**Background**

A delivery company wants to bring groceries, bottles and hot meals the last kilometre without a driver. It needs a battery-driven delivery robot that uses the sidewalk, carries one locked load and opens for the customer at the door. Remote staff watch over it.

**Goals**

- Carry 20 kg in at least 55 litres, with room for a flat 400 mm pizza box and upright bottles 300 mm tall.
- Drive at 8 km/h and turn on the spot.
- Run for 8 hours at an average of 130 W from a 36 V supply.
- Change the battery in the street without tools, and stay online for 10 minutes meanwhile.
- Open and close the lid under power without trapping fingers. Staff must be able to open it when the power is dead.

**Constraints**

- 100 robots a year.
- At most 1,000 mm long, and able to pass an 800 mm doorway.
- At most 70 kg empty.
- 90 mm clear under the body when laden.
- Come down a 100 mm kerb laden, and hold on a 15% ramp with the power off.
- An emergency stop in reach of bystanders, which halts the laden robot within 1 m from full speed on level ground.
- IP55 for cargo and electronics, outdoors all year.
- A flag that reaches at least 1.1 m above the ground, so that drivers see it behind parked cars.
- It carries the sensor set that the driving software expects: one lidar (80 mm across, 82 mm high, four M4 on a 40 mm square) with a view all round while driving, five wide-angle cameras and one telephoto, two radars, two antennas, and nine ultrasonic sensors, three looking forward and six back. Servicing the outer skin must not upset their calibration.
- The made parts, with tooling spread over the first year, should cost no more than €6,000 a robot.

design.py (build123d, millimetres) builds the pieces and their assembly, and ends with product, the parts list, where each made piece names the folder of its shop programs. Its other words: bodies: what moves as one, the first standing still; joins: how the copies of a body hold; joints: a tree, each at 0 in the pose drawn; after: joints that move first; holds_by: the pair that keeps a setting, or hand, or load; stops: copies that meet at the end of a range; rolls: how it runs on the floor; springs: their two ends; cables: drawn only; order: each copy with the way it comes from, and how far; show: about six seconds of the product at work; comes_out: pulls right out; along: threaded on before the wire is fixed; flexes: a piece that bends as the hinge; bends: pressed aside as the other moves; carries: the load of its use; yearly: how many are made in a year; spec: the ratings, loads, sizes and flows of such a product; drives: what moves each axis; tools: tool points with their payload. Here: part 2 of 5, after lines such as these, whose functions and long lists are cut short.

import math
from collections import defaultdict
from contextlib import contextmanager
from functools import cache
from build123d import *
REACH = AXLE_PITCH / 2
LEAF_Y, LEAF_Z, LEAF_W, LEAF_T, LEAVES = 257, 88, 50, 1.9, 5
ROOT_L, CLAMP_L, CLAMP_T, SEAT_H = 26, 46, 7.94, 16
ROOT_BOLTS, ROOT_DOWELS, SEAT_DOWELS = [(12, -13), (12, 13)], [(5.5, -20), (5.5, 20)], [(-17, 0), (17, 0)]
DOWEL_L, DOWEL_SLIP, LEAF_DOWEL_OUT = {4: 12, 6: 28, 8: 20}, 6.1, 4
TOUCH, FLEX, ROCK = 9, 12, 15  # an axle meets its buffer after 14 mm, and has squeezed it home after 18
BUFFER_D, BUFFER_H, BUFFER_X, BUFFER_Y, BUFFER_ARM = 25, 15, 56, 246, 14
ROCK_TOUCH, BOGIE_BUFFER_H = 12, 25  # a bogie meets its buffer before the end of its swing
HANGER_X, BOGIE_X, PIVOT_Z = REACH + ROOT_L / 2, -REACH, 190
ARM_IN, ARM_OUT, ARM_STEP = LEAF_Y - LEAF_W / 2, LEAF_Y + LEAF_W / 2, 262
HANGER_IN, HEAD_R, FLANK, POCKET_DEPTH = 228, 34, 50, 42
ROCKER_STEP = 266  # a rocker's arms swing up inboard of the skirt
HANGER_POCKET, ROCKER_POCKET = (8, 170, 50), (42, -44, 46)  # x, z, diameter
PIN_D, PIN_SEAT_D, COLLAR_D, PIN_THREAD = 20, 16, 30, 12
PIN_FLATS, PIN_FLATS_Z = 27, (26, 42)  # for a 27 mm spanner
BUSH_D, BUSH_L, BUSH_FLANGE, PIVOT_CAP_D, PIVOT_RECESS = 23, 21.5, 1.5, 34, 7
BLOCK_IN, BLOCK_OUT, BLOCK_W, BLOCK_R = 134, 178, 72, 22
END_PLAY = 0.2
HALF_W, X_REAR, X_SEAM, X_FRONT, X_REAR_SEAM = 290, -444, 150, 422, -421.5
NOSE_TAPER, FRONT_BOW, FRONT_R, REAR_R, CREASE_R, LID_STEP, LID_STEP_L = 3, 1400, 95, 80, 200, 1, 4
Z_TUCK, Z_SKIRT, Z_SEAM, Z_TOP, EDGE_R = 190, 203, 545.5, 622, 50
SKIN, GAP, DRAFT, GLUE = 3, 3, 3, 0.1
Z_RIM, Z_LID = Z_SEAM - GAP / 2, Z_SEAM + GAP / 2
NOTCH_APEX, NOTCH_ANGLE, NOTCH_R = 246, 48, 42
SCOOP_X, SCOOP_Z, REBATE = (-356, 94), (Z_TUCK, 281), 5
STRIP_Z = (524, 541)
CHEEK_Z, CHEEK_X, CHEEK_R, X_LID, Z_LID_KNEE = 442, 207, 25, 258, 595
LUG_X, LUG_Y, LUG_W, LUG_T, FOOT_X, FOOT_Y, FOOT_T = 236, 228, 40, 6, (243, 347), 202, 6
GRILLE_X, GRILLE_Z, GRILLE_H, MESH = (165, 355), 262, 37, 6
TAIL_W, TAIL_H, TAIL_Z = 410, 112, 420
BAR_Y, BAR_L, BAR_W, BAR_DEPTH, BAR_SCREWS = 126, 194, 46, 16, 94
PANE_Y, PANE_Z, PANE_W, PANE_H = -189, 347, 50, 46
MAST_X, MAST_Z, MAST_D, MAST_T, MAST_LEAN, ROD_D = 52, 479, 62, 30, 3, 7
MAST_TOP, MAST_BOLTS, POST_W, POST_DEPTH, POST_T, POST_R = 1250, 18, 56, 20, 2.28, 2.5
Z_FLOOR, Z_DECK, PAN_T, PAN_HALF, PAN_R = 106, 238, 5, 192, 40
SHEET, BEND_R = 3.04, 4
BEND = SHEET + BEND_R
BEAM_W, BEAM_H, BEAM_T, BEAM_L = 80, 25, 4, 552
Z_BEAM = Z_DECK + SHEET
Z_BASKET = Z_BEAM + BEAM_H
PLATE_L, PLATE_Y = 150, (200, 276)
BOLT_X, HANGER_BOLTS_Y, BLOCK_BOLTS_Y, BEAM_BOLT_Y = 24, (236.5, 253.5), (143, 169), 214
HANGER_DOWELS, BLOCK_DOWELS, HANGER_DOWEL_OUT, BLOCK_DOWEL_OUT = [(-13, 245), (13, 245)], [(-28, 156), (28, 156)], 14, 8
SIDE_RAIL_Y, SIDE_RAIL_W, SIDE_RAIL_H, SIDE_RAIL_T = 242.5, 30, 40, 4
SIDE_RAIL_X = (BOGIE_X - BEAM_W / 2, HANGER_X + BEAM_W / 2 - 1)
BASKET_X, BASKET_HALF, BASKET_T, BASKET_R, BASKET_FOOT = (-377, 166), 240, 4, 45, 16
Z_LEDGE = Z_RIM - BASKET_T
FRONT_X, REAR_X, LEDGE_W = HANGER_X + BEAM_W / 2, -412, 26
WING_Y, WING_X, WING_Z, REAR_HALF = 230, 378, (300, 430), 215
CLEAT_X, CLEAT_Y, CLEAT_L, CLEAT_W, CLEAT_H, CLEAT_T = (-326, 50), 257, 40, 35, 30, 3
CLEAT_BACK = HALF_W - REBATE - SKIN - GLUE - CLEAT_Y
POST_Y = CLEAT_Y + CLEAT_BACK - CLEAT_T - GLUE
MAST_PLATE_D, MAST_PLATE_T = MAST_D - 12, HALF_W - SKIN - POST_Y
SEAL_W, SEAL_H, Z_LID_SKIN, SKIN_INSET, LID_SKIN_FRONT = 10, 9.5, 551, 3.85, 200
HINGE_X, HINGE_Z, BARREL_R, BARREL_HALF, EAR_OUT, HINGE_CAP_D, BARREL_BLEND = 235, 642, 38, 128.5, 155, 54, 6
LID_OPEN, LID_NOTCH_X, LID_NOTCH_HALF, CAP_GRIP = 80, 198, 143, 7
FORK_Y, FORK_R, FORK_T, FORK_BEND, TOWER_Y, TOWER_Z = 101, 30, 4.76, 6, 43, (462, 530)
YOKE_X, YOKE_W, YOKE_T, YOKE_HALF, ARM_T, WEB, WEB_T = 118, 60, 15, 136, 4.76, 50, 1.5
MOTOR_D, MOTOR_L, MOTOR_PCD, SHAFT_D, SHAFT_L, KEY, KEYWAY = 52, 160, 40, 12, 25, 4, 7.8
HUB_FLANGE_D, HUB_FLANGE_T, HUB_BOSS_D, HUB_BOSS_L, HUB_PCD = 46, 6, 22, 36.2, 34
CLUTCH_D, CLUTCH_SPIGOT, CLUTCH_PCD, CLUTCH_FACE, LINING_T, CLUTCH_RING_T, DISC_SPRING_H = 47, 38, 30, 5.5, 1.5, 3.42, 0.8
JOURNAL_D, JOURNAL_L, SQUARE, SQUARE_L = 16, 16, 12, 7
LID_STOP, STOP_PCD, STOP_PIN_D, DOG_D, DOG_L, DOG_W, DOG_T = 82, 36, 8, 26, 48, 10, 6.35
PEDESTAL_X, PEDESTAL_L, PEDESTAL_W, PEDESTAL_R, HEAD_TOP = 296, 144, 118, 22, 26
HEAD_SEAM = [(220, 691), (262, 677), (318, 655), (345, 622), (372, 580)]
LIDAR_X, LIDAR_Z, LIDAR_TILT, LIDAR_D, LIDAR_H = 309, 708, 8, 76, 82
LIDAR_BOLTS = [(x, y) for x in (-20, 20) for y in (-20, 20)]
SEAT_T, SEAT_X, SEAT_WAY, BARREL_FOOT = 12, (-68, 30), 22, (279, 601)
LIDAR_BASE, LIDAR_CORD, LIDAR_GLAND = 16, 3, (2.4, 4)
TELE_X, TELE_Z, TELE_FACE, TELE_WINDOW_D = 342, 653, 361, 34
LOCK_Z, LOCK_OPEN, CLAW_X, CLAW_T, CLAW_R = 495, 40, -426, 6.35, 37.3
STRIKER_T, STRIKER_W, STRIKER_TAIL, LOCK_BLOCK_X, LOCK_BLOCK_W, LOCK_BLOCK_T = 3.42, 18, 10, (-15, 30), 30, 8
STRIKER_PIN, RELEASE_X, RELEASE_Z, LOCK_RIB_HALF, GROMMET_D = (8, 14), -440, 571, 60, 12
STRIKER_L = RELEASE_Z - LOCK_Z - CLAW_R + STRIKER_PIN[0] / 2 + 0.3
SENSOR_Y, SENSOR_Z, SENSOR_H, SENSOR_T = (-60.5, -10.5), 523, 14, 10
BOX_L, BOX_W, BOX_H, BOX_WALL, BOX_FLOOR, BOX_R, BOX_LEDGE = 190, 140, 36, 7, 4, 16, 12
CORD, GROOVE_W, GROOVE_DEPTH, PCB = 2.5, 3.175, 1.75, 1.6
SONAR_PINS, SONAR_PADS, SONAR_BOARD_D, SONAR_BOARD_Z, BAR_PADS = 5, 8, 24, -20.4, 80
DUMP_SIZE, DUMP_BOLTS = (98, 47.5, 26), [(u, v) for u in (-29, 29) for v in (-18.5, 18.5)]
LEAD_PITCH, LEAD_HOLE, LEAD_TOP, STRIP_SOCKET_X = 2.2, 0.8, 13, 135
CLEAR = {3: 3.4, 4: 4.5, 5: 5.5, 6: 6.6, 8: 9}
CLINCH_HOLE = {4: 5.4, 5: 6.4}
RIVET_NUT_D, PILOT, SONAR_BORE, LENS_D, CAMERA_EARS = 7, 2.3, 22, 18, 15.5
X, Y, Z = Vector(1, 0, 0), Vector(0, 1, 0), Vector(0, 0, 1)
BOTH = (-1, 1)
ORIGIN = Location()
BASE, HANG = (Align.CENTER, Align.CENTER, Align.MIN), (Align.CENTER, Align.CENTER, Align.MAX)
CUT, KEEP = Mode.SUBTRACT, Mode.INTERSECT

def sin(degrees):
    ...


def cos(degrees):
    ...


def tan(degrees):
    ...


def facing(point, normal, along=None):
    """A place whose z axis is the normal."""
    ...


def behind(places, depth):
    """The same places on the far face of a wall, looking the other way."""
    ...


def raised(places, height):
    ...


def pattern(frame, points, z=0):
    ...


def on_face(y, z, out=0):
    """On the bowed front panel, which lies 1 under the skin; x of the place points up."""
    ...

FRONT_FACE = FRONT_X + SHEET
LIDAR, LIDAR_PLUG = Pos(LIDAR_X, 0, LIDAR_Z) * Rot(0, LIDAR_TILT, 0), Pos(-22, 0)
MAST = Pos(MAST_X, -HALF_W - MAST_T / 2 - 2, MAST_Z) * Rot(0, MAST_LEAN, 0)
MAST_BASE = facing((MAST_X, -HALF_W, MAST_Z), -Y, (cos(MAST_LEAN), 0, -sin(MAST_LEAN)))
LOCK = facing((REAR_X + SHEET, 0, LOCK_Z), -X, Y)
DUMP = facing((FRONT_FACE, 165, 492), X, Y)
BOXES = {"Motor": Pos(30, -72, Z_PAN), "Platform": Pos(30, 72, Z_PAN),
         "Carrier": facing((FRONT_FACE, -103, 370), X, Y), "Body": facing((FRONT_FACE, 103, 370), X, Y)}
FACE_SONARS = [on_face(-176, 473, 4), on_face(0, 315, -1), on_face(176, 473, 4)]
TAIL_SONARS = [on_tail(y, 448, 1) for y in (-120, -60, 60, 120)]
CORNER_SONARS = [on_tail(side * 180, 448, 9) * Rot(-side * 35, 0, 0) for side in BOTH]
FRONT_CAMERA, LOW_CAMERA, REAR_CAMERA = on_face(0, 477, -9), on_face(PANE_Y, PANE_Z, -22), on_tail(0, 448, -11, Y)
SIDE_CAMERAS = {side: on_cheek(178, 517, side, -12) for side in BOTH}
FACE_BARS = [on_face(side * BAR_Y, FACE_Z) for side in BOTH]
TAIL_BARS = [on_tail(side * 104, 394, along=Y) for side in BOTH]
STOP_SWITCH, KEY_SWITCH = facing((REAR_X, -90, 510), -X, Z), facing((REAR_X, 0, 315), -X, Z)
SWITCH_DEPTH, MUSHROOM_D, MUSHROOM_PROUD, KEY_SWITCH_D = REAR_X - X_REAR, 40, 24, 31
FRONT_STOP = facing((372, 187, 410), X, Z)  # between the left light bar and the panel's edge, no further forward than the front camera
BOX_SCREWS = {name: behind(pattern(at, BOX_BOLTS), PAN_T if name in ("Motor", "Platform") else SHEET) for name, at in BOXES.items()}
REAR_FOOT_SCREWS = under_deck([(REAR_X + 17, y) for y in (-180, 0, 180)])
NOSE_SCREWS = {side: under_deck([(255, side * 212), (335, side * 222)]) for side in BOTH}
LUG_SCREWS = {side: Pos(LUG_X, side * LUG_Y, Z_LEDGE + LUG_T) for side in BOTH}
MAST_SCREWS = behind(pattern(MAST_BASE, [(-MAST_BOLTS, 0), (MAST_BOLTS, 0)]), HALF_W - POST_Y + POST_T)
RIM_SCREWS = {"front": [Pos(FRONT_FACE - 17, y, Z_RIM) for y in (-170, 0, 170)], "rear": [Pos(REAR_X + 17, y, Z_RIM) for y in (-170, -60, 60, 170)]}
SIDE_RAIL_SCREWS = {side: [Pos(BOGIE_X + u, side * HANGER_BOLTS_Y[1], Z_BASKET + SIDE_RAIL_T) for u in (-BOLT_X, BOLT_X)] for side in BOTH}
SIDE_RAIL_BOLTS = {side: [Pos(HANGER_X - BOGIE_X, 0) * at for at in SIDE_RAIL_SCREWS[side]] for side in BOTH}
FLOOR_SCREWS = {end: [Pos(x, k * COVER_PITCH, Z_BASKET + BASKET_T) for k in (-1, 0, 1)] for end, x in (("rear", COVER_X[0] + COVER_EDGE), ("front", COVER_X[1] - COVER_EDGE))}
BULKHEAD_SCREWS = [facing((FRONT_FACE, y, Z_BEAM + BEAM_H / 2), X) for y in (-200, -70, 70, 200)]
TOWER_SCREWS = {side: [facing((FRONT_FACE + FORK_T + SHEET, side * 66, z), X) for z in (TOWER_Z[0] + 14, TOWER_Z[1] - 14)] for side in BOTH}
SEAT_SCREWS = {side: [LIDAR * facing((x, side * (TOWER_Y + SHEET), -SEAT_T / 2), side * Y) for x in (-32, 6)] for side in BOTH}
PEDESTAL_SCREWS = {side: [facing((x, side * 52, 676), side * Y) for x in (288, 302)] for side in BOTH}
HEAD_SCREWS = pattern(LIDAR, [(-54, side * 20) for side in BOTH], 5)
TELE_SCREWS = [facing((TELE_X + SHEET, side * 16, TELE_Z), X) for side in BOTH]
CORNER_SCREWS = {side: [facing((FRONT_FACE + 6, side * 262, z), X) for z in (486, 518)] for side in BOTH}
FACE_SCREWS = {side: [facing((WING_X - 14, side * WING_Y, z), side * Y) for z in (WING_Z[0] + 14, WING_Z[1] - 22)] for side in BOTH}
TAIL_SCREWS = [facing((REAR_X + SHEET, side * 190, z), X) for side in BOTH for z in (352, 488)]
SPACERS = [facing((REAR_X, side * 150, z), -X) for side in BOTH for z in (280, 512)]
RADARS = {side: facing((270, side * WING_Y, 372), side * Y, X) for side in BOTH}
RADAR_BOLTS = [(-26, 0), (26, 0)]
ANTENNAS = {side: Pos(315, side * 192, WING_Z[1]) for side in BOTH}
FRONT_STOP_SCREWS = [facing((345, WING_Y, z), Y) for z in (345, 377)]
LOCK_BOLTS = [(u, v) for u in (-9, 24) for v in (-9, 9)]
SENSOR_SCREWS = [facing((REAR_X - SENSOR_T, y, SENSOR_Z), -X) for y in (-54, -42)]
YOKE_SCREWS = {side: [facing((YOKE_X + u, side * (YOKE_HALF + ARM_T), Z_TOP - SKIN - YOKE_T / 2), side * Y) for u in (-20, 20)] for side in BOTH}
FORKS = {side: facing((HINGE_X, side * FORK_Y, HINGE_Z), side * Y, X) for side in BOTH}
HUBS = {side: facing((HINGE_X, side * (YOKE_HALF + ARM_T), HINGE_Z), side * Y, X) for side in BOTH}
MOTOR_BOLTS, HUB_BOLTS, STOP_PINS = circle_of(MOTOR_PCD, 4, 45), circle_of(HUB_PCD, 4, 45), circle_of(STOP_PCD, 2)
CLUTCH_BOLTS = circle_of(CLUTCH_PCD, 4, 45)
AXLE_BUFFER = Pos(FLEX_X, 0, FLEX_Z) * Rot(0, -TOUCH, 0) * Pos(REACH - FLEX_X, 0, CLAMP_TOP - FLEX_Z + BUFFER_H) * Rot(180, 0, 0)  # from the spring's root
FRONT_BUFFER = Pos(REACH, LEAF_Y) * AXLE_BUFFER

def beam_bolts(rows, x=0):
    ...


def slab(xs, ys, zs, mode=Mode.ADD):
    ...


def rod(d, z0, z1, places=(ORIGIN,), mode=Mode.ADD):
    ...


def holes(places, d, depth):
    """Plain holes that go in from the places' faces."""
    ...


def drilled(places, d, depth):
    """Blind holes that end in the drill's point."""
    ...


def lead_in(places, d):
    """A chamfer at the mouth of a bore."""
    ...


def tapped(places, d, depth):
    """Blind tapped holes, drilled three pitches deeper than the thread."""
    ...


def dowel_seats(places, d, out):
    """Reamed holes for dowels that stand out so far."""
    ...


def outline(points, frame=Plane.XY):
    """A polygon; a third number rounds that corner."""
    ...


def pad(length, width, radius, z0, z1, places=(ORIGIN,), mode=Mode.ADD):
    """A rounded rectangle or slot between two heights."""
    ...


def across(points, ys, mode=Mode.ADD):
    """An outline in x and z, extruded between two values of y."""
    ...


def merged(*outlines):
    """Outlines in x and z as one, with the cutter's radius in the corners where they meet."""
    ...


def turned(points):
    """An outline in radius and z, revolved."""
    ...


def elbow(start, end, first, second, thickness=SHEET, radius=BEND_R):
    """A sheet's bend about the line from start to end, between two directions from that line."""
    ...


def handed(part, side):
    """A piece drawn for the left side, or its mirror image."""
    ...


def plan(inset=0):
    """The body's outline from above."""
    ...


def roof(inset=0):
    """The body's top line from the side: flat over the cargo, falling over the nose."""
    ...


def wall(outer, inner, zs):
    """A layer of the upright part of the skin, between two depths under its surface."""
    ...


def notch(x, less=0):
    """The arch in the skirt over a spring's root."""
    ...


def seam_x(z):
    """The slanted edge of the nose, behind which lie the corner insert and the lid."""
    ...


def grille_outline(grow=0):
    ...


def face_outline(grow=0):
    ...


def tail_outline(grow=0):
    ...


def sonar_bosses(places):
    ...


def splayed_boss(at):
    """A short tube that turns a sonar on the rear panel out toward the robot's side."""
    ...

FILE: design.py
def camera_boss(at, depth, bezel=0):
    """A seat for a camera's flange, depth under the panel's face, and a raised ring round its lens."""
    pad(42, 24, 8, 0, depth - 1.5, [at])
    if bezel:
        with Locations(at):
            add(turned([(0, depth - 2), (bezel / 2, depth - 2), (bezel / 2, depth), (bezel / 2 - 5, 14), (0, 14)]))
    rod(LENS_D + 0.6, -1, 30, [at], CUT)
    rod(PILOT, 0, 7.5, pattern(at, [(-CAMERA_EARS, 0), (CAMERA_EARS, 0)]), CUT)


def light_boxes(places):
    """A well for each light bar: the diffuser lies in its mouth, the board on its back."""
    pad(BAR_L + 8, BAR_W + 4, 12, -BAR_DEPTH, -1.5, places)
    pad(BAR_L, BAR_W, BAR_W / 2, -4, 5, places, CUT)
    pad(BAR_L - 20, BAR_W - 16, BAR_W / 2 - 8, -BAR_DEPTH, 0, places, CUT)
    for at in places:
        rod(PILOT, -BAR_DEPTH, -BAR_DEPTH + 9, pattern(at, [(-BAR_SCREWS, 0), (BAR_SCREWS, 0)]), CUT)


def inserts(places):
    """Holes for M4 heat-set inserts."""
    holes(places, 5, 9.5)


def bezel_plate(shape, way):
    """A dark plate that fills a window of the skin, with a flange behind the window's edge."""
    with BuildPart() as flange:
        add(wall(SKIN + 0.5, SKIN + 3.5, (Z_DECK, Z_RIM)))
        extrude(shape(GAP + 6), 80, dir=way, mode=KEEP)
        extrude(shape(-6), 80, dir=way, mode=CUT)
    with BuildPart() as part:
        add(wall(1, 4.5, (Z_DECK, Z_RIM)))
        extrude(shape(), 80, dir=way, mode=KEEP)
        add(flange.part)
    return part.part


def make_front_panel():
    with BuildPart() as part:
        add(bezel_plate(face_outline, -X))
        for side in BOTH:
            for at in FACE_SCREWS[side]:
                slab((WING_X - 22, 398), (side * (WING_Y - SHEET - 11), side * (WING_Y - SHEET - 5)), (at.position.Z - 7, at.position.Z + 7))
                slab((WING_X - 22, WING_X + 8), (side * (WING_Y - SHEET - 11), side * (WING_Y - SHEET)), (at.position.Z - 7, at.position.Z + 7))
            inserts(raised(FACE_SCREWS[side], -SHEET))
        light_boxes(FACE_BARS)
        sonar_bosses(FACE_SONARS)
        camera_boss(FRONT_CAMERA, 9, 44)
        pane = on_face(PANE_Y, PANE_Z)
        pad(PANE_H + 4, PANE_W + 4, 8, -6, -2.5, [pane])
        camera_boss(LOW_CAMERA, 21)
        pad(PANE_H, PANE_W, 6, -3, 5, [pane], CUT)
        holes([on_face(-199, 390, 2)], 5, 4)
        holes([on_face(-172, 443, 2)], 3, 4)
        holes(raised([FRONT_STOP], SWITCH_DEPTH + 16), MUSHROOM_D + GAP, 30)
    return part.part


def make_rear_sensor_panel():
    """The twin of the front panel"""
    with BuildPart() as part:
        add(bezel_plate(tail_outline, X))
        posts = raised(TAIL_SCREWS, -SHEET)
        depth = REAR_X - X_REAR - SKIN - 0.5
        rod(12, -depth, 0, posts)
        for at in posts:
            up = math.copysign(1, at.position.Z - TAIL_Z)
            slab((X_REAR + SKIN + 0.5, X_REAR + SKIN + 7), (at.position.Y - 6, at.position.Y + 6), (at.position.Z, at.position.Z - up * 16))
        inserts(posts)
        light_boxes(TAIL_BARS)
        sonar_bosses(TAIL_SONARS)
        for at in CORNER_SONARS:
            splayed_boss(at)
        camera_boss(REAR_CAMERA, 11, 36)
    return part.part


def make_corner_insert(side):
    """The dark corner under the lid that carries a side camera."""
    play = 1
    edge = [(X_SEAM + GAP / 2, CHEEK_Z + play), (seam_x(CHEEK_Z + play) - play, CHEEK_Z + play, CHEEK_R - play), (seam_x(Z_RIM) - play, Z_RIM), (X_SEAM + GAP / 2, Z_RIM)]
    with BuildPart() as part:
        add(wall(0.5, 3.5, (CHEEK_Z, Z_RIM)))
        across(edge, (200, 400), KEEP)
        slab((FRONT_FACE, FRONT_FACE + 6), (252, 285), (476, 528))
        holes(CORNER_SCREWS[1], CLEAR[4], 6)
        camera_boss(SIDE_CAMERAS[1], 11.5, 32)
    return handed(part.part, side)


def make_grille(side):
    """A honeycomb air grille; its ribbed foot holds the bottom of the nose on the pan."""
    zs = (Z_DECK, GRILLE_Z + 30)
    with BuildSketch(Plane.XZ) as cells:
        with Locations((sum(GRILLE_X) / 2, GRILLE_Z)):
            with HexLocations(MESH / 2, 35, 5):
                RegularPolygon(MESH / 2 - 0.6, 6, major_radius=False)
    edge = grille_outline(-2.5).face()
    with BuildPart() as rim:
        add(wall(SKIN + GLUE, SKIN + 3, zs))
        extrude(grille_outline(7), 400, dir=Y, mode=KEEP)
        extrude(grille_outline(-2), 400, dir=Y, mode=CUT)
    with BuildPart() as foot:
        slab(FOOT_X, (FOOT_Y, HALF_W), (Z_DECK, Z_DECK + FOOT_T))
        gusset = [(FOOT_Y, Z_DECK), (HALF_W, Z_DECK), (HALF_W, GRILLE_Z + 25), (HALF_W - 20, GRILLE_Z + 25), (FOOT_Y, Z_DECK + 14)]
        for x in (FOOT_X[0], (sum(FOOT_X) - SKIN) / 2, FOOT_X[1] - SKIN):
            extrude(outline(gusset, Plane.YZ.offset(x)), SKIN, dir=X)
        extrude(Pos(0, 0, Z_DECK) * plan(SKIN + 0.5), 60, dir=Z, mode=KEEP)
        seats = raised(NOSE_SCREWS[1], -PAN_T)
        rod(12, -11, 0, seats)
        inserts(seats)
    with BuildPart() as part:
        add(wall(1.5, 4, zs))
        extrude(grille_outline(-0.5), 400, dir=Y, mode=KEEP)
        extrude([cell for cell in cells.faces() if all(edge.is_inside(v) for v in cell.vertices())], 400, dir=Y, mode=CUT)
        add([rim.part, foot.part])
    return handed(part.part, side)


def make_diffuser():
    with BuildPart() as part:
        pad(BAR_L - 10, BAR_W - 8, BAR_W / 2 - 4, 0, 3)
    return part.part


def make_camera_pane():
    with BuildPart() as part:
        pad(PANE_H - 0.6, PANE_W - 0.6, 5.7, 0, 2)
    return part.part


def make_telephoto_pane():
    with BuildPart() as part:
        rod(TELE_WINDOW_D - 0.6, 0, 2)
    return part.part


def lead_pins(places):
    return [pin for at in places for pin in pattern(at, [(k * LEAD_PITCH, 0) for k in (-1, 0, 1)])]


LIGHT_SOCKETS = [facing((way * BAR_PADS, 0, 0), -Z, Y) for way in BOTH]
SONAR_SOCKETS = [facing((0, way * SONAR_PADS, 0), -Z, X) for way in BOTH]


def make_light_board():
    with BuildPart() as part:
        pad(BAR_L + 6, BAR_W - 10, 4, 0, PCB)
        holes(pattern(ORIGIN, [(-BAR_SCREWS, 0), (BAR_SCREWS, 0)], PCB), 3.2, PCB)
        holes(lead_pins(LIGHT_SOCKETS), LEAD_HOLE, PCB)
    return part.part


STRIP_SOCKET = facing((STRIP_SOCKET_X, HALF_W - REBATE + GLUE, 0), -Y, X)


def make_light_strip():
    """Blue LEDs in silicone, as they lie in the left panel's rebate, centred on z = 0."""
    half = (STRIP_Z[1] - STRIP_Z[0]) / 2
    with BuildPart() as part:
        add(wall(0, REBATE - GLUE, (-half, half)))
        slab((X_REAR_SEAM + 4, X_SEAM - 5), (0, 400), (-half, half), KEEP)
        add(STRIP_SOCKET * make_lead_socket())
    return part.part


def make_cleat():
    """An angle glued inside a side panel; the origin is on its screw"""
    with BuildPart() as part:
        slab((-CLEAT_L / 2, CLEAT_L / 2), (CLEAT_BACK - CLEAT_W, CLEAT_BACK), (-CLEAT_T, 0))
        slab((-CLEAT_L / 2, CLEAT_L / 2), (CLEAT_BACK - CLEAT_T, CLEAT_BACK), (-CLEAT_H, 0))
        holes([ORIGIN], CLINCH_HOLE[5], CLEAT_T)
    return part.part


def make_sonar_collar():
    with BuildPart() as part:
        add(turned([(8.75, 1.5), (13.5, 1.5, 1), (13.5, 0), (SONAR_BORE / 2 + 0.3, 0), (SONAR_BORE / 2 + 0.3, -6), (10.5, -7), (8.75, -7)]))
    return part.part


def make_sonar_cup():
    with BuildPart() as part:
        add(turned([(7.2, 1.5), (8.5, 1.5), (9, 0.5), (9, -10), (14, -10, 1.5), (14, -24), (12.3, -24), (12.3, SONAR_BOARD_Z), (11.3, SONAR_BOARD_Z), (11.3, -12), (6, -12), (6, -7.5), (7.2, -7.5)]))
    return part.part


def make_sonar_transducer():
    with BuildPart() as part:
        rod(14, -7.5, 1.5)
        rod(0.9, SONAR_BOARD_Z - PCB - 0.5, -7.5, pattern(ORIGIN, [(-SONAR_PINS, 0), (SONAR_PINS, 0)]))
    return part.part


def make_sonar_board():
    with BuildPart() as part:
        rod(SONAR_BOARD_D, 0, PCB)
        holes(pattern(ORIGIN, [(-SONAR_PINS, 0), (SONAR_PINS, 0)], PCB), 1, PCB)
        holes(lead_pins(SONAR_SOCKETS), LEAD_HOLE, PCB)
    return part.part


# ---------------------------------------------------------------- pedestal and lid hinge


def arch(radius, rear, front):
    """The hinge barrel from the side: round over the axis, with flanks that lean out by these angles."""
    touch = lambda way, lean: Vector(HINGE_X + way * radius * cos(lean), HINGE_Z + radius * sin(lean))
    foot = lambda way, lean: touch(way, lean) + Vector(way * sin(lean), -cos(lean)) * 70
    with BuildSketch(Plane.XZ) as sketch:
        with BuildLine():
            ThreePointArc(touch(1, front), (HINGE_X, HINGE_Z + radius), touch(-1, rear))
            Polyline(touch(-1, rear), foot(-1, rear), foot(1, front), touch(1, front))
        make_face()
    return sketch.sketch


@cache
def pedestal(inset=0):
    with BuildPart() as part:
        pad(PEDESTAL_L - 2 * inset, PEDESTAL_W - 2 * inset, PEDESTAL_W / 2, 0, 220, [Pos(PEDESTAL_X, 0, Z_LID)])
        split(bisect_by=Plane(LIDAR * Pos(0, 0, HEAD_TOP - inset)), keep=Keep.BOTTOM)
        fillet(part.faces().sort_by(Axis.Z)[-1].edges(), PEDESTAL_R - inset)
    return part.part


def barrel():
    """The hinge barrel, blended into the pedestal."""
    foot = BARREL_FOOT[1] - 20
    with BuildPart() as part:
        add(pedestal())
        extrude(arch(BARREL_R, 0, 12), BARREL_HALF, both=True)
        slab((0, 500), (-200, 200), (0, foot), CUT)
        meeting = part.edges().filter_by_position(Axis.Z, foot + 1, HINGE_Z + BARREL_R).filter_by_position(Axis.Y, -PEDESTAL_W, PEDESTAL_W)
        fillet(meeting.filter_by(GeomType.LINE, reverse=True), BARREL_BLEND)
    return part.part


def under_seam(lift):
    """All that lies under the sweeping seam between pedestal and head."""
    with BuildPart() as part:
        with BuildSketch(Plane.XZ):
            with BuildLine():
                seam = Spline(*((x + lift * 0.6, z + lift * 0.8) for x, z in HEAD_SEAM))
                Polyline(seam @ 1, (400, 540), (150, 540), (150, 700), seam @ 0)
            make_face()
        extrude(amount=200, both=True)
    return part.part


def make_pedestal():
    with BuildPart() as lip:
        add(pedestal(SKIN + 0.4))
        add(under_seam(6), mode=KEEP)
        add(under_seam(-8), mode=CUT)
        slab((0, 280), (-100, 100), (0, 800), CUT)
    with BuildPart() as part:
        add([pedestal(), barrel()])
        add(under_seam(-0.5), mode=KEEP)
        add(pedestal(SKIN + 2.4), mode=CUT)
        add(lip.part - pedestal(SKIN + 2.4))
        for side in BOTH:
            slab((281.5, 309), (side * (TOWER_Y + SHEET), side * (PEDESTAL_W / 2 - SKIN - 1.6)), (640, 685))
            holes(PEDESTAL_SCREWS[side], CLEAR[4], 8)
            rod(9, 0, 4, PEDESTAL_SCREWS[side], CUT)
        extrude(arch(BARREL_R - SKIN, 0, 12), BARREL_HALF - 2, both=True, mode=CUT)
        pad(HUB_BOSS_D + 4, HUB_BOSS_D + 104, 100, -BARREL_HALF, BARREL_HALF, [facing((HINGE_X, 0, HINGE_Z - 50), Y, X)], CUT)  # it drops over the hubs
        across(roof(-0.5), (-200, 200), CUT)
        slab((0, HINGE_X), (-200, 200), (0, Z_TOP + 1), CUT)
        slab((0, BARREL_FOOT[0] + BARREL_BLEND + 2), (-200, 200), (0, BARREL_FOOT[1]), CUT)
    return part.part


def make_head():
    """The pedestal's cap, round the lidar and over the telephoto camera."""
    window = facing((TELE_FACE, 0, TELE_Z), X, Z)
    with BuildPart() as part:
        add(pedestal())
        with BuildPart(mode=CUT):
            add(pedestal(SKIN))
            pad(76, 52, 26, -3.5, 20, [window * Pos(-6, 0)], CUT)
            rod(15, -5, 30, HEAD_SCREWS, CUT)
            rod(LIDAR_D + 11, LIDAR_BASE - 4, 30, [LIDAR], CUT)
        add(under_seam(0.5), mode=CUT)
        extrude(arch(BARREL_R + 0.7, 0, 12), 100, both=True, mode=CUT)
        pad(70, 46, 23, 0, 20, [window * Pos(-6, 0)], CUT)
        holes([window], TELE_WINDOW_D, 2)
        holes([window], TELE_WINDOW_D - 6, 10)
        rod(LIDAR_D + 2, 10, 60, [LIDAR], CUT)
        holes(HEAD_SCREWS, CLEAR[4], 6)
        rod(11, 0, 30, HEAD_SCREWS, CUT)
        bore = LIDAR_D + 2 * LIDAR_GLAND[0]  # it squeezes the lidar's O-ring by a fifth
        rod(bore, 10, LIDAR_BASE + LIDAR_GLAND[1], [LIDAR], CUT)
        lead_in(behind([LIDAR], 4 - LIDAR_BASE), bore + 1)
    return part.part


def make_lidar_seal():
    with BuildPart() as part:
        Torus((LIDAR_D + LIDAR_GLAND[0]) / 2, LIDAR_CORD / 2, align=BASE)
    return part.part


def make_hinge_ear(side):
    """The end of the hinge barrel that turns with the lid."""
    start, hub = BARREL_HALF + 1.5, facing((HINGE_X, 0, HINGE_Z), Y)
    with BuildPart() as part:
        for radius, end, mode in ((BARREL_R, EAR_OUT, Mode.ADD), (BARREL_R - SKIN, EAR_OUT - 4.5, CUT)):
            with BuildPart(mode=mode) as lobe:
                extrude(Pos(0, start, 0) * arch(radius, 16, 0), end - start, dir=Y)
                slab((HINGE_X, 400), (0, 400), (0, HINGE_Z), CUT)
                rod(2 * radius, start, end, [hub])
                if mode == Mode.ADD:
                    fillet([e for e in lobe.faces().sort_by(Axis.Y)[-1].edges() if e.center().Z > HINGE_Z - 30], 3)
        rod(HINGE_CAP_D + 4, EAR_OUT - 2.5 - CAP_GRIP, EAR_OUT - 2.5, [hub])
        across(roof(LID_STEP - GLUE), (0, 400), CUT)
        rod(HINGE_CAP_D + 1.6, EAR_OUT - 2.5, EAR_OUT, [hub], CUT)
        rod(HINGE_CAP_D - 2, start, EAR_OUT, [hub], CUT)
    return handed(part.part, side)


def make_hinge_cap():
    """It snaps into the ear with six fingers. Their barbs slope at 45 degrees, and let go when a blade is turned in the notch."""
    bore, ledge = HINGE_CAP_D / 2 - 1, 0.15 - CAP_GRIP
    with BuildPart() as part:
        add(turned([(bore - 3.6, 0), (bore - 0.2, 0), (bore - 0.2, ledge), (bore + 0.5, ledge - 0.7), (bore + 0.5, ledge - 1.2), (bore - 0.4, ledge - 3.6),
                    (bore - 1.6, ledge - 3.6), (bore - 2, ledge)]))
        with PolarLocations(0, 3, angular_range=180):
            Box(HINGE_CAP_D + 2, 3, 30, mode=CUT)
        add(turned([(0, -1.5), (bore - 6, -1.5), (bore - 4, 0), (HINGE_CAP_D / 2, 0), (HINGE_CAP_D / 2, 2.5, 1), (0, 2.5)]))
        slab((bore - 0.1, HINGE_CAP_D), (-4, 4), (0, 3), CUT)
        slab((bore - 2.5, HINGE_CAP_D), (-1.5, 1.5), (0, 1.2), CUT)
    return part.part


def make_hinge_fork():
    """It carries the lid motor and the idle bush inside the barrel"""
    edge, flat = FRONT_FACE + FORK_T + FORK_BEND, FORK_Y - FORK_BEND
    with BuildPart() as part:
        slab((FRONT_FACE, FRONT_FACE + FORK_T), (-flat, flat), TOWER_Z)
        for side in BOTH:
            elbow((edge, side * flat, TOWER_Z[0]), (edge, side * flat, TOWER_Z[1]), -X, side * Y, FORK_T, FORK_BEND)
            across([(edge, TOWER_Z[0]), (236, TOWER_Z[0], 6), (264, 525, 30), (252, 600, 40), (252, HINGE_Z), (edge, HINGE_Z)], (side * FORK_Y, side * (FORK_Y + FORK_T)))
            rod(2 * FORK_R, 0, FORK_T, [FORKS[side]])
            holes(raised([FORKS[side]], FORK_T), 26.2, FORK_T)
            holes(pattern(FORKS[side], MOTOR_BOLTS, FORK_T), CLEAR[5], FORK_T)
            holes(TOWER_SCREWS[side], CLEAR[5], 10)
    return part.part


def make_tower_side(side):
    """One of the two plates that carry the lidar"""
    foot = FRONT_FACE + FORK_T
    edge, y = foot + BEND, TOWER_Y + BEND
    top = [tuple((LIDAR * Pos(x, 0, -0.5)).position)[::2] for x in (20, -41)]
    with BuildPart() as part:
        across([(edge, TOWER_Z[0]), (245, TOWER_Z[0], 10), (329, 560, 30), (*top[0], 3), (*top[1], 3), (268, 585, 30), (edge + 10, TOWER_Z[1], 10), (edge, TOWER_Z[1])], (TOWER_Y, TOWER_Y + SHEET))
        elbow((edge, y, TOWER_Z[0]), (edge, y, TOWER_Z[1]), -X, -Y)
        slab((foot, foot + SHEET), (y, 80), TOWER_Z)
        holes(TOWER_SCREWS[1], CLEAR[5], SHEET)
        holes(SEAT_SCREWS[1], CLEAR[4], SHEET)
        holes(PEDESTAL_SCREWS[1], CLINCH_HOLE[4], 12)
    return handed(part.part, side)


def lidar_seat_outline():
    half = [(SEAT_X[1], TOWER_Y - 10), (SEAT_X[1] - 10, TOWER_Y), (-42, TOWER_Y), (SEAT_X[0], 20, 8)]
    return half + [(x, -y, *r) for x, y, *r in reversed(half)]


def make_lidar_seat():
    """The flat seat under the lidar"""
    local = LIDAR.inverse()
    with BuildPart() as part:
        extrude(outline(lidar_seat_outline()), SEAT_T, dir=-Z)
        holes(pattern(ORIGIN, LIDAR_BOLTS), CLEAR[4], SEAT_T)
        holes([LIDAR_PLUG], SEAT_WAY, SEAT_T)  # it passes the 20 mm plug of the lidar's lead
        holes([local * at for at in raised(HEAD_SCREWS, -5)], 4, SEAT_T)
        tapped([local * at for side in BOTH for at in raised(SEAT_SCREWS[side], -SHEET)], 4, 11)
    return part.part


def make_telephoto_bracket():
    """It hangs under the lidar's front screws"""
    seat = Plane(LIDAR * Pos(0, 0, -SEAT_T - BEND))
    run = (TELE_X - BEND_R - seat.origin.X) / cos(LIDAR_TILT)
    corner = seat.from_local_coords((run, 0, 0))
    with BuildPart() as part:
        extrude(outline([(8, -27, 3), (run, -27), (run, 27), (8, 27, 3)], seat.offset(BEND_R)), SHEET, dir=seat.z_dir)
        elbow(corner - Y * 27, corner + Y * 27, seat.z_dir, X)
        extrude(outline([(-27, corner.Z), (-27, TELE_Z - 20, 6), (27, TELE_Z - 20, 6), (27, corner.Z)], Plane.YZ.offset(TELE_X)), SHEET, dir=X)
        holes(pattern(LIDAR, LIDAR_BOLTS[2:], -SEAT_T), CLEAR[4], SHEET)
        holes(TELE_SCREWS, CLEAR[3], SHEET)
        holes([facing((TELE_X + SHEET, 0, TELE_Z), X)], 22.4, SHEET)
    return part.part


def make_yoke_bar():
    """Glued under the lid, between the hinge arms"""
    with BuildPart() as part:
        slab((YOKE_X - YOKE_W / 2, YOKE_X + YOKE_W / 2), (-YOKE_HALF, YOKE_HALF), (Z_TOP - SKIN - YOKE_T, Z_TOP - SKIN))
        tapped(raised(YOKE_SCREWS[-1] + YOKE_SCREWS[1], -ARM_T), 5, 14)
    return part.part


def make_lid_web():
    """A square tube from the yoke to the inner skin, so that both skins take the hinge's torque"""
    with BuildPart() as part:
        with Locations((YOKE_X, 0, Z_LID_SKIN + SKIN + WEB / 2)):
            Box(WEB, 2 * YOKE_HALF, WEB)
            Box(WEB - 2 * WEB_T, 2 * YOKE_HALF, WEB - 2 * WEB_T, mode=CUT)
    return part.part


def make_hinge_arm(clutch=False):
    """A gooseneck from the yoke to the hinge axis, between y = 0 and its thickness. On the motor's side its eye is the clutch's plate"""
    start, top = YOKE_X - YOKE_W / 2, Z_TOP - SKIN - 0.5
    shift = Pos(0, -YOKE_HALF, 0)
    with BuildPart() as part:
        across([(start, top, 2), (start, 600, 6), (205, 586, 30), (HINGE_X + 16, HINGE_Z - 20), (HINGE_X - 24, HINGE_Z + 8), (203, 612, 8), (141, top, 20)], (0, ARM_T))
        rod(54, -ARM_T, 0, [shift * HUBS[1]])
        holes([shift * HUBS[1]], (CLUTCH_SPIGOT if clutch else HUB_BOSS_D) + 0.3, ARM_T)
        if not clutch:
            holes(pattern(shift * HUBS[1], HUB_BOLTS), 4, ARM_T)
        holes([shift * at for at in YOKE_SCREWS[1]], CLEAR[5], ARM_T)
    return part.part


def hub_profile(journal):
    """Radius and z of a hinge hub, from its inner end to its outer face."""
    boss, pin, spigot, step = HUB_BOSS_D / 2, JOURNAL_D / 2 - 0.025, CLUTCH_SPIGOT / 2, -ARM_T - LINING_T / 2
    shank = [(boss - 0.5, -HUB_BOSS_L), (boss, -HUB_BOSS_L + 0.5)]
    flange = lambda d, z0, z1: [(d / 2, z0), (d / 2, z1 - 0.5), (d / 2 - 0.5, z1)]
    if journal:
        return [(pin - 0.8, -HUB_BOSS_L - journal), (pin, -HUB_BOSS_L - journal + 0.8), (pin, -HUB_BOSS_L), *shank, (boss, 0), *flange(HUB_FLANGE_D, 0, HUB_FLANGE_T)]
    return [*shank, (boss, step), (spigot - 0.5, step), (spigot, step + 0.5), (spigot, LINING_T), *flange(CLUTCH_D, LINING_T, CLUTCH_FACE)]


def make_hinge_hub(journal=0):
    """Keyed to the lid motor's shaft or, with a journal, running in the idle bush and turning the stop dog"""
    profile = hub_profile(journal)
    with BuildPart() as part:
        add(turned([(0, profile[0][1]), *profile, (0, profile[-1][1])]))
        if journal:
            holes(pattern(ORIGIN, HUB_BOLTS, HUB_FLANGE_T), CLEAR[4], HUB_FLANGE_T)
            with Locations((0, 0, -HUB_BOSS_L - JOURNAL_L)), PolarLocations(SQUARE / 2 + 2, 4):
                Box(4, JOURNAL_D, SQUARE_L, align=HANG, mode=CUT)
        else:
            holes(pattern(ORIGIN, CLUTCH_BOLTS, CLUTCH_FACE), CLEAR[4], CLUTCH_FACE + ARM_T + LINING_T)
            rod(SHAFT_D + 0.02, -HUB_BOSS_L, HUB_FLANGE_T, mode=CUT)
            lead_in(behind([ORIGIN], HUB_BOSS_L), SHAFT_D)
            slab((0, KEYWAY), (-KEY / 2, KEY / 2), (-HUB_BOSS_L, HUB_FLANGE_T), CUT)  # DIN 6885 keyway
    return part.part


# The slip clutch: four disc springs of 400 N each draw hub and ring onto the arm, so it slips at 2 x 0.3 x 1600 N x 21 mm = 20 N m, or 30 N at the lid's edge
def make_clutch_ring():
    """Inboard of the drive arm; the hub's four screws turn it"""
    with BuildPart() as part:
        rod(CLUTCH_D, -CLUTCH_RING_T, 0)
        holes([ORIGIN], HUB_BOSS_D + 0.3, CLUTCH_RING_T)
        holes(pattern(ORIGIN, CLUTCH_BOLTS), 4, CLUTCH_RING_T)
    return part.part

def make_disc_spring():
    """It stands 1.0 high when free."""
    with BuildPart() as part:
        add(turned([(2.1, DISC_SPRING_H), (2.6, DISC_SPRING_H), (6, 0.6), (6, 0), (5.5, 0), (2.1, DISC_SPRING_H - 0.6)]))
    return part.part


IDLE_JOURNAL, IDLE_L, IDLE_BORE, IDLE_FACE = JOURNAL_L + SQUARE_L, 12, JOURNAL_D + 2, SHEET - 1
IDLE_PROFILE = [(12.5, IDLE_FACE), (13, IDLE_FACE - 0.5), (13, 0), (MOTOR_D / 2 - 0.5, 0), (MOTOR_D / 2, -0.5), (MOTOR_D / 2, -IDLE_L)]


def make_idle_housing():
    """It has the lid motor's flange and holds the left bush and the two stop pins"""
    with BuildPart() as part:
        add(turned([(IDLE_BORE / 2, IDLE_FACE), *IDLE_PROFILE, (IDLE_BORE / 2, -IDLE_L)]))
        lead_in([Pos(0, 0, IDLE_FACE)], IDLE_BORE)
        holes(pattern(ORIGIN, MOTOR_BOLTS), 5, IDLE_L)
        holes(pattern(ORIGIN, STOP_PINS), STOP_PIN_D, IDLE_L)
    return part.part


DOG_SCREW = facing((SQUARE / 4, -DOG_D / 2, -DOG_T / 2), -Y)


def make_stop_dog():
    """On the idle hub's square; its two wings meet the stop pins just past the lid's open position"""
    short = math.degrees(math.asin((DOG_W + STOP_PIN_D) / STOP_PCD))
    with BuildPart() as part:
        rod(DOG_D, -DOG_T, 0)
        pad(DOG_L, DOG_W, 3, -DOG_T, 0, [Rot(0, 0, -LID_STOP - short)])
        pad(SQUARE + 0.1, SQUARE + 0.1, 0.5, -DOG_T, 0, mode=CUT)
        holes([DOG_SCREW], 3, DOG_D / 2)
    return part.part


def make_claw():
    """The lock's claw, about its shaft, with y up; the ramp under its tip draws the lid onto the seal"""
    with BuildPart() as part:
        with BuildSketch():
            Circle(CLAW_R + 6)
            Circle(CLAW_R, mode=CUT)
            add(outline([(13, CLAW_R + 2.4), (13, 50), (-17, 50), (-17, 20), (1, 20), (1, CLAW_R - 0.1)]), mode=KEEP)
            add(outline([(-8, 0), (4, 4), (-7, 30), (-7, CLAW_R + 1), (-17, CLAW_R + 1), (-17, 28)]))
            Circle(10)
        extrude(amount=CLAW_T / 2, both=True)
        with BuildPart(mode=CUT):
            rod(6.1, -CLAW_T, CLAW_T)
            slab((-4, 4), (-4, -2.55), (-CLAW_T, CLAW_T), CUT)
        holes([facing((0, -10, 0), -Y)], 3, 8)
    return part.part


def make_lock_block():
    """It backs the lock's shaft next to the claw when the lid is forced"""
    with BuildPart() as part:
        slab(LOCK_BLOCK_X, (-LOCK_BLOCK_W / 2, LOCK_BLOCK_W / 2), (-LOCK_BLOCK_T, 0))
        holes([ORIGIN], 6.1, LOCK_BLOCK_T)
        holes(pattern(ORIGIN, LOCK_BOLTS), CLEAR[3], LOCK_BLOCK_T)
    return part.part


def make_striker():
    """It hangs on the lid's cam lock, and the claw hooks over its pin. Without power, the key swings it out of the claw"""
    with BuildPart() as part:
        pad(STRIKER_L + STRIKER_W, STRIKER_W, STRIKER_W, -STRIKER_T, 0, [Pos(STRIKER_L / 2, 0)])
        pad(2 * STRIKER_TAIL, STRIKER_W, 3, -STRIKER_T, 0, [Pos(STRIKER_L, 0)])  # its square end is the lid sensor's target
        pad(7.2, 7.2, 0.3, -STRIKER_T, 0, mode=CUT)
        holes([Pos(STRIKER_L, 0)], STRIKER_PIN[0], STRIKER_T)
    return part.part


# ---------------------------------------------------------------- mast

MAST_PROFILE = [(MAST_D / 2, 0), (MAST_D / 2, MAST_T - 3), (MAST_D / 2 - 3, MAST_T)]
MAST_ROD_HOLE = MAST_BASE.inverse() * MAST * Pos(0, 0, MAST_D / 2)
ROD_DEPTH = 40


def make_mast_base():
    with BuildPart() as part:
        add(turned([(0, 0), *MAST_PROFILE, (0, MAST_T)]))
        drilled([MAST_ROD_HOLE], ROD_D + 0.1, ROD_DEPTH)
        tapped(behind(pattern(ORIGIN, [(-MAST_BOLTS, 0), (MAST_BOLTS, 0)]), 0), 5, 11)
    return part.part


def make_mast_boot():
    """The tapering sleeve over the rod's foot, about the centre of the base."""
    bore = ROD_D / 2 + 0.15
    with BuildPart() as part:
        add(turned([(bore, 24), (10, 24), (14.5, 58, 90), (12.5, 88, 10), (8.5, 95), (7.5, 123), (5.8, 126), (4.8, 162), (bore, 162)]))
        rod(MAST_D + 0.2, -30, 30, [facing((0, 0, 0), Y)], CUT)
    return part.part


def make_mast_plate():
    """It fills the room between the panel and the mast's post"""
    with BuildPart() as part:
        rod(MAST_PLATE_D, -MAST_PLATE_T, 0)
        holes(pattern(ORIGIN, [(-MAST_BOLTS, 0), (MAST_BOLTS, 0)]), CLEAR[5], MAST_PLATE_T)
    return part.part


def make_mast_post():
    """A channel from the cleat on the pan to the cleat under the basket's rim, which takes the mast's moment off the panel"""
    zs, y = (Z_BASKET + 10, Z_LEDGE - 10), POST_T + POST_R - POST_Y
    with BuildPart() as part:
        slab((MAST_X - POST_W / 2 + 3, MAST_X + POST_W / 2 - 3), (-POST_Y, POST_T - POST_Y), (Z_DECK + CLEAT_T + 1, Z_LEDGE - CLEAT_T - 1))
        slab((MAST_X - POST_W / 2, MAST_X + POST_W / 2), (-POST_Y, POST_T - POST_Y), zs)
        for way in BOTH:
            x = MAST_X + way * POST_W / 2
            elbow((x, y, zs[0]), (x, y, zs[1]), -Y, way * X, POST_T, POST_R)
            slab((x + way * POST_R, x + way * (POST_R + POST_T)), (y, POST_DEPTH - POST_Y), zs)
        holes(MAST_SCREWS, CLEAR[5], POST_T)
    return part.part


def make_mast_rod():
    with BuildPart() as part:
        rod(ROD_D, MAST_D / 2 - ROD_DEPTH, MAST_TOP - MAST_Z)
    return part.part


def make_flag():
    """A pennant with a sleeve, hanging from z = 0"""
    with BuildPart() as part:
        across([(0, -4), (-220, -80), (0, -156)], (-0.4, 0.4))
        rod(ROD_D + 2, -160, 1)
        rod(ROD_D + 0.1, -160, 0, mode=CUT)
    return part.part


# ---------------------------------------------------------------- structure


def beam_rivet_nuts(front):
    """On the beam's faces, in the product's frame."""
    return raised(FLOOR_SCREWS["front" if front else "rear"], -BASKET_T) + (raised(BULKHEAD_SCREWS, -SHEET) if front else raised(SIDE_RAIL_SCREWS[-1] + SIDE_RAIL_SCREWS[1], -SIDE_RAIL_T))


def beam_holes(front):
    """Places and sizes about the middle of the beam's underside: key holes on top, bolt holes below, rivet nuts."""
    bolts = beam_bolts(HANGER_BOLTS_Y if front else (*BLOCK_BOLTS_Y, BEAM_BOLT_Y))
    shift = Pos(-(HANGER_X if front else BOGIE_X), 0, -Z_BEAM)
    return [(pattern(ORIGIN, bolts, BEAM_H), 14), (behind(pattern(ORIGIN, bolts), 0), CLEAR[8]), ([shift * at for at in beam_rivet_nuts(front)], RIVET_NUT_D)]


def beam_dowels(front):
    return behind(pattern(ORIGIN, [(x, side * y) for x, y in (HANGER_DOWELS if front else BLOCK_DOWELS) for side in BOTH]), 0)


def make_beam(front):
    with BuildPart() as part:
        slab((-BEAM_W / 2, BEAM_W / 2), (-BEAM_L / 2, BEAM_L / 2), (0, BEAM_H))
        slab((BEAM_T - BEAM_W / 2, BEAM_W / 2 - BEAM_T), (-BEAM_L, BEAM_L), (BEAM_T, BEAM_H - BEAM_T), CUT)
        for places, d in beam_holes(front):
            holes(places, d, BEAM_T)
        holes(beam_dowels(front), DOWEL_SLIP, BEAM_T)
    return part.part


def side_rail_section(side):
    w, h, t = SIDE_RAIL_W, SIDE_RAIL_H, SIDE_RAIL_T
    return [(side * (SIDE_RAIL_Y + y), Z_BASKET + z) for y, z in ((0, 0), (w, 0), (w, t), (t, t), (t, h), (0, h))]


def make_side_rail(side):
    """An angle from beam to beam, which takes the twist that a front wheel puts on its hanger."""
    with BuildPart() as part:
        extrude(outline(side_rail_section(side), Plane.YZ.offset(SIDE_RAIL_X[0])), SIDE_RAIL_X[1] - SIDE_RAIL_X[0], dir=X)
        holes(SIDE_RAIL_BOLTS[side], CLEAR[8], SIDE_RAIL_T)
        holes(SIDE_RAIL_SCREWS[side], CLEAR[5], SIDE_RAIL_T)
    return part.part


def make_backing_plate():
    with BuildPart() as part:
        pad(PLATE_L, PLATE_Y[1] - PLATE_Y[0], 8, 0, SHEET, [Pos(0, sum(PLATE_Y) / 2)])
        holes(pattern(ORIGIN, [(x, y) for x, y in beam_bolts((*HANGER_BOLTS_Y, BEAM_BOLT_Y)) if y > 0], SHEET), CLEAR[8], SHEET)
        holes(pattern(ORIGIN, [(u, BUFFER_Y) for u in (-BUFFER_X, BUFFER_X)] + HANGER_DOWELS, SHEET), CLEAR[6], SHEET)
    return part.part


def make_front_bulkhead():
    """It is screwed to the front beam's front face and carries the basket's rim, the tower, the top of the nose, two boxes, the brake resistor and, on its wings, the sensors."""
    flat, top, edge, shelf = WING_Y - BEND, Z_LEDGE - BEND, FRONT_X + BEND, WING_Z[1] - BEND
    half = [(flat, Z_BEAM + 1, 5), (flat, 472, 5), (274, 472, 5), (274, top, 5)]
    with BuildPart() as part:
        extrude(outline(half + [(-y, z, r) for y, z, r in reversed(half)], Plane.YZ.offset(FRONT_X)), SHEET, dir=X)
        elbow((FRONT_FACE - BEND, -200, top), (FRONT_FACE - BEND, 200, top), X, Z)
        slab((FRONT_FACE - LEDGE_W, FRONT_FACE - BEND), (-200, 200), (Z_LEDGE - SHEET, Z_LEDGE))
        for side in BOTH:
            elbow((edge, side * flat, WING_Z[0]), (edge, side * flat, shelf), -X, side * Y)
            across([(edge, WING_Z[0]), (WING_X, WING_Z[0], 5), (WING_X, shelf, 5), (edge, shelf)], (side * (WING_Y - SHEET), side * WING_Y))
            x = ANTENNAS[side].position.X
            elbow((x - 28, side * flat, shelf), (x + 28, side * flat, shelf), side * Y, Z)
            slab((x - 28, x + 28), (side * flat, side * 166), (WING_Z[1] - SHEET, WING_Z[1]))
            holes([ANTENNAS[side]], 12.5, SHEET)
            holes(FACE_SCREWS[side] + pattern(RADARS[side], RADAR_BOLTS), CLEAR[4], SHEET)
            holes([RADARS[side]], 14, SHEET)
            lug = (side * (LUG_Y - LUG_W / 2), side * (LUG_Y + LUG_W / 2))
            elbow((edge, lug[0], top), (edge, lug[1], top), -X, Z)
            slab((edge, LUG_X + 10), lug, (Z_LEDGE - SHEET, Z_LEDGE))
            holes([*TOWER_SCREWS[side], LUG_SCREWS[side]], CLINCH_HOLE[5], 12)
            holes(CORNER_SCREWS[side], CLINCH_HOLE[4], 12)
        holes(BULKHEAD_SCREWS + BOX_SCREWS["Carrier"] + BOX_SCREWS["Body"], CLEAR[5], SHEET)
        holes(RIM_SCREWS["front"], CLINCH_HOLE[5], 10)
        holes(FRONT_STOP_SCREWS, CLEAR[4], SHEET)
        holes(pattern(DUMP, DUMP_BOLTS), CLINCH_HOLE[4], SHEET)
        pad(BOX_L - 50, BOX_W - 40, 20, -SHEET, 0, [BOXES["Carrier"], BOXES["Body"]], CUT)
    return part.part


def make_stop_bracket():
    """It carries the front stop switch on the bulkhead's left wing, between the front panel's two lugs"""
    x, fold, zs = FRONT_STOP.position.X, WING_Y - SHEET - BEND, (329, 393)
    with BuildPart() as part:
        extrude(outline([(168, zs[0], 5), (fold, zs[0]), (fold, zs[1]), (211, zs[1]), (211, 430, 5), (168, 430, 5)], Plane.YZ.offset(x - SHEET)), SHEET, dir=X)
        elbow((x - BEND, fold, zs[0]), (x - BEND, fold, zs[1]), X, Y)
        slab((332, x - BEND), (WING_Y - 2 * SHEET, WING_Y - SHEET), zs)
        holes([FRONT_STOP], 22.3, SHEET)
        holes(FRONT_STOP_SCREWS, CLINCH_HOLE[4], 10)
    return part.part


def make_rear_bulkhead():
    """It stands on the pan's flange and carries the basket's rim, the lock and the rear sensors."""
    edge, ys = REAR_X + BEND, (-REAR_HALF, REAR_HALF)
    with BuildPart() as part:
        slab((REAR_X, REAR_X + SHEET), ys, (Z_DECK + BEND, Z_LEDGE - BEND))
        for z, way in ((Z_DECK, -1), (Z_LEDGE, 1)):
            elbow((edge, ys[0], z - way * BEND), (edge, ys[1], z - way * BEND), -X, way * Z)
            slab((edge, REAR_X + LEDGE_W), ys, (z, z - way * SHEET))
        pad(380, 96, 12, -5, 5, [facing((REAR_X, 0, TAIL_Z + 2), X, Y)], CUT)
        holes(RIM_SCREWS["rear"] + REAR_FOOT_SCREWS + SPACERS, CLINCH_HOLE[5], 10)
        holes(TAIL_SCREWS, CLEAR[4], SHEET)
        holes(pattern(LOCK, LOCK_BOLTS, SHEET), CLEAR[3], SHEET)
        holes(raised([LOCK], SHEET), 8, SHEET)
        holes([STOP_SWITCH, KEY_SWITCH], 22.3, SHEET)  # IEC 60947-5-1
        holes(raised(SENSOR_SCREWS, -SENSOR_T), CLINCH_HOLE[4], SHEET)
        pad(90, 80, 15, -5, 5, [facing((REAR_X, side * 80, 310), X, Y) for side in BOTH], CUT)
    return part.part


# ---------------------------------------------------------------- suspension and wheels


def buffer_arm(buffer):
    """The end of an arm over an axle, in x and z: the start of its underside, and the two corners of its tip."""
    tip = BUFFER_D / 2 + 3
    return [tuple((buffer * Pos(x, 0, z)).position)[::2] for x, z in ((-55, 0), (tip, 0), (tip - 4, -BUFFER_ARM))]


def hanger_outline():
    """From the side: the head that shows in the skirt's notch, the arm that carries the buffer, the post over the spring."""
    (rear, _), (front, _), head = notch(HANGER_X, 3)
    _, tip, top = buffer_arm(FRONT_BUFFER)
    return [(REACH, LEAF_Z), (REACH + ROOT_L, LEAF_Z), (REACH + ROOT_L, tip[1] - (tip[0] - REACH - ROOT_L) * tan(TOUCH), 12), (*tip, 2), (*top, 6),
            (front + 20, Z_TUCK - 20 / tan(NOTCH_ANGLE), 30), head, (rear + 6, Z_TUCK + 6 / tan(NOTCH_ANGLE), 10), (REACH, 140, 30)]


def hanger_pad():
    return [(HANGER_X - 35, 195), (HANGER_X + 35, 195), (HANGER_X + 35, Z_DECK - PAN_T), (HANGER_X - 35, Z_DECK - PAN_T)]


def hanger_taps():
    """Places, thread and depth, for the left hanger."""
    return [(pattern(ORIGIN, [(x, y) for x, y in beam_bolts(HANGER_BOLTS_Y, HANGER_X) if y > 0], Z_DECK - PAN_T), 8, 17),
            (behind(pattern(Pos(REACH, LEAF_Y, LEAF_Z), ROOT_BOLTS), 0), 8, 19)]


def hanger_dowels():
    """Places, diameter and how far the dowels stand out, for the left hanger."""
    return [(pattern(Pos(HANGER_X, 0), HANGER_DOWELS, Z_DECK - PAN_T), 6, HANGER_DOWEL_OUT),
            (behind(pattern(Pos(REACH, LEAF_Y, LEAF_Z), ROOT_DOWELS), 0), 4, LEAF_DOWEL_OUT)]


def make_hanger(side):
    x, z, d = HANGER_POCKET
    with BuildPart() as part:
        extrude(Pos(0, HANGER_IN) * merged(hanger_outline(), hanger_pad()), ARM_STEP - HANGER_IN, dir=Y)
        across(hanger_outline(), (ARM_STEP, ARM_OUT))
        holes([facing((HANGER_X + x, HANGER_IN, z), -Y)], d, POCKET_DEPTH)
        for places, thread, depth in hanger_taps():
            tapped(places, thread, depth)
        for seats in hanger_dowels():
            dowel_seats(*seats)
        holes([FRONT_BUFFER], 6, 30)
    return handed(part.part, side)


ROCKER_ROOTS = [Pos(0, 0, -PIVOT_Z) * Rot(0, 0, angle) for angle in (0, 180)]
ROCKER_BUFFERS = [root * AXLE_BUFFER for root in ROCKER_ROOTS]
ROCKER_TAPS, ROCKER_DOWELS = ([at for root in ROCKER_ROOTS for at in behind(pattern(root, points, LEAF_Z), 0)] for points in (ROOT_BOLTS, ROOT_DOWELS))


def rocker_outline(arms=True):
    """About the pivot. Behind each wheel an arm carries a buffer over the axle"""
    seat, knee, (start, tip, top) = LEAF_Z - PIVOT_Z, 76, buffer_arm(ROCKER_BUFFERS[0])
    end = [(*start, 30), (*tip, 2), (*top, 6)] if arms else [(*start, 8)]
    half = [(ROOT_L, seat), (ROOT_L, seat + 12, 12), *end, (knee, (HEAD_R - knee * sin(FLANK)) / cos(FLANK), 15)]
    return half + [(0, HEAD_R / cos(FLANK), HEAD_R)] + [(-x, *rest) for x, *rest in reversed(half)]


def rocker_shoulders():
    """They meet the buffers"""
    lift = Z_DECK - PAN_T - BOGIE_BUFFER_H - PIVOT_Z
    half = [(74, -48), (74, (lift - 74 * sin(ROCK_TOUCH)) / cos(ROCK_TOUCH), 4)]
    return half + [(0, lift / cos(ROCK_TOUCH))] + [(-x, *rest) for x, *rest in reversed(half)]


def make_rocker():
    """About its pivot, with +y outboard."""
    half, (x, z, d) = LEAF_W / 2, ROCKER_POCKET
    with BuildPart() as part:
        extrude(Pos(0, -half) * merged(rocker_outline(), rocker_shoulders()), ROCKER_STEP - ARM_IN, dir=Y)
        across(rocker_outline(arms=False), (ROCKER_STEP - LEAF_Y, half))
        holes([facing((way * x, -half, z), -Y) for way in BOTH], d, POCKET_DEPTH)
        holes([facing((0, half, 0), Y)], BUSH_D, LEAF_W)
        holes([facing((0, half, 0), Y)], PIVOT_CAP_D + 2, PIVOT_RECESS)
        lead_in([facing((0, half - PIVOT_RECESS, 0), Y), facing((0, -half, 0), -Y)], BUSH_D)
        tapped(ROCKER_TAPS, 8, 19)
        dowel_seats(ROCKER_DOWELS, 4, LEAF_DOWEL_OUT)
        holes(ROCKER_BUFFERS, 6, 30)
    return part.part


def pivot_block_outline():
    top = Z_BEAM - PIVOT_Z
    return [(BLOCK_W / 2, top), (-BLOCK_W / 2, top), (-BLOCK_W / 2, 18, 10), (-BLOCK_R + 6, -BLOCK_R, 14), (BLOCK_R - 6, -BLOCK_R, 14), (BLOCK_W / 2, 18, 10)]


BLOCK_TAPS = pattern(ORIGIN, [(x, y - BLOCK_OUT) for x, y in beam_bolts(BLOCK_BOLTS_Y) if y > 0], Z_BEAM - PIVOT_Z)
BLOCK_SEATS = pattern(Pos(0, -BLOCK_OUT), BLOCK_DOWELS, Z_BEAM - PIVOT_Z)


def make_pivot_block():
    """About the pivot, on its outboard face"""
    with BuildPart() as part:
        across(pivot_block_outline(), (BLOCK_IN - BLOCK_OUT, 0))
        holes([facing((0, 0, 0), Y)], PIN_SEAT_D, BLOCK_OUT - BLOCK_IN)
        lead_in([facing((0, 0, 0), Y)], PIN_SEAT_D)
        tapped(BLOCK_TAPS, 8, 25)
        dowel_seats(BLOCK_SEATS, 6, BLOCK_DOWEL_OUT)
    return part.part


PIN_COLLAR = ARM_IN - BUSH_FLANGE - END_PLAY - BLOCK_OUT
PIN_END = ARM_OUT - PIVOT_RECESS + BUSH_FLANGE + END_PLAY - BLOCK_OUT
PIN_TAIL, PIN_THREAD_L = -62, 22


def pin_profile():
    """Radius and z of the pivot pin; z = 0 is the shoulder that bears on the block."""
    seat, journal, thread, collar = PIN_SEAT_D / 2 - 0.025, PIN_D / 2 - 0.025, PIN_THREAD / 2, COLLAR_D / 2
    step = PIN_TAIL + PIN_THREAD_L
    return [(thread - 1.2, PIN_TAIL), (thread, PIN_TAIL + 1.2), (thread, step + 3), (seat - 0.6, step + 3), (seat, step + 4), (seat, 0), (collar, 0),
            (collar, PIN_COLLAR), (journal, PIN_COLLAR), (journal, PIN_END - 1), (journal - 0.6, PIN_END)]


def make_pivot_pin():
    with BuildPart() as part:
        add(turned([(0, PIN_TAIL), *pin_profile(), (0, PIN_END)]))
        tapped([Pos(0, 0, PIN_END)], 6, 14)
        for way in BOTH:  # flats to hold it by while its nut is turned
            slab((way * PIN_FLATS / 2, way * COLLAR_D), (-COLLAR_D, COLLAR_D), PIN_FLATS_Z, CUT)
    return part.part


PIVOT_CAP_T, CAP_SINK_D = 5, 2.24 * 6  # ISO 10642 M6


def make_pivot_cap():
    with BuildPart() as part:
        rod(PIVOT_CAP_D, 0, PIVOT_CAP_T)
        with Locations((0, 0, PIVOT_CAP_T)):
            CounterSinkHole(CLEAR[6] / 2, CAP_SINK_D / 2, counter_sink_angle=90)
    return part.part


def make_pivot_seal():
    """Rubber, stuck on the pan's wall and stretched round the pin's collar"""
    with BuildPart() as part:
        rod(COLLAR_D + 8, 0, 4)
        rod(COLLAR_D - 1.2, 0, 4, mode=CUT)
    return part.part
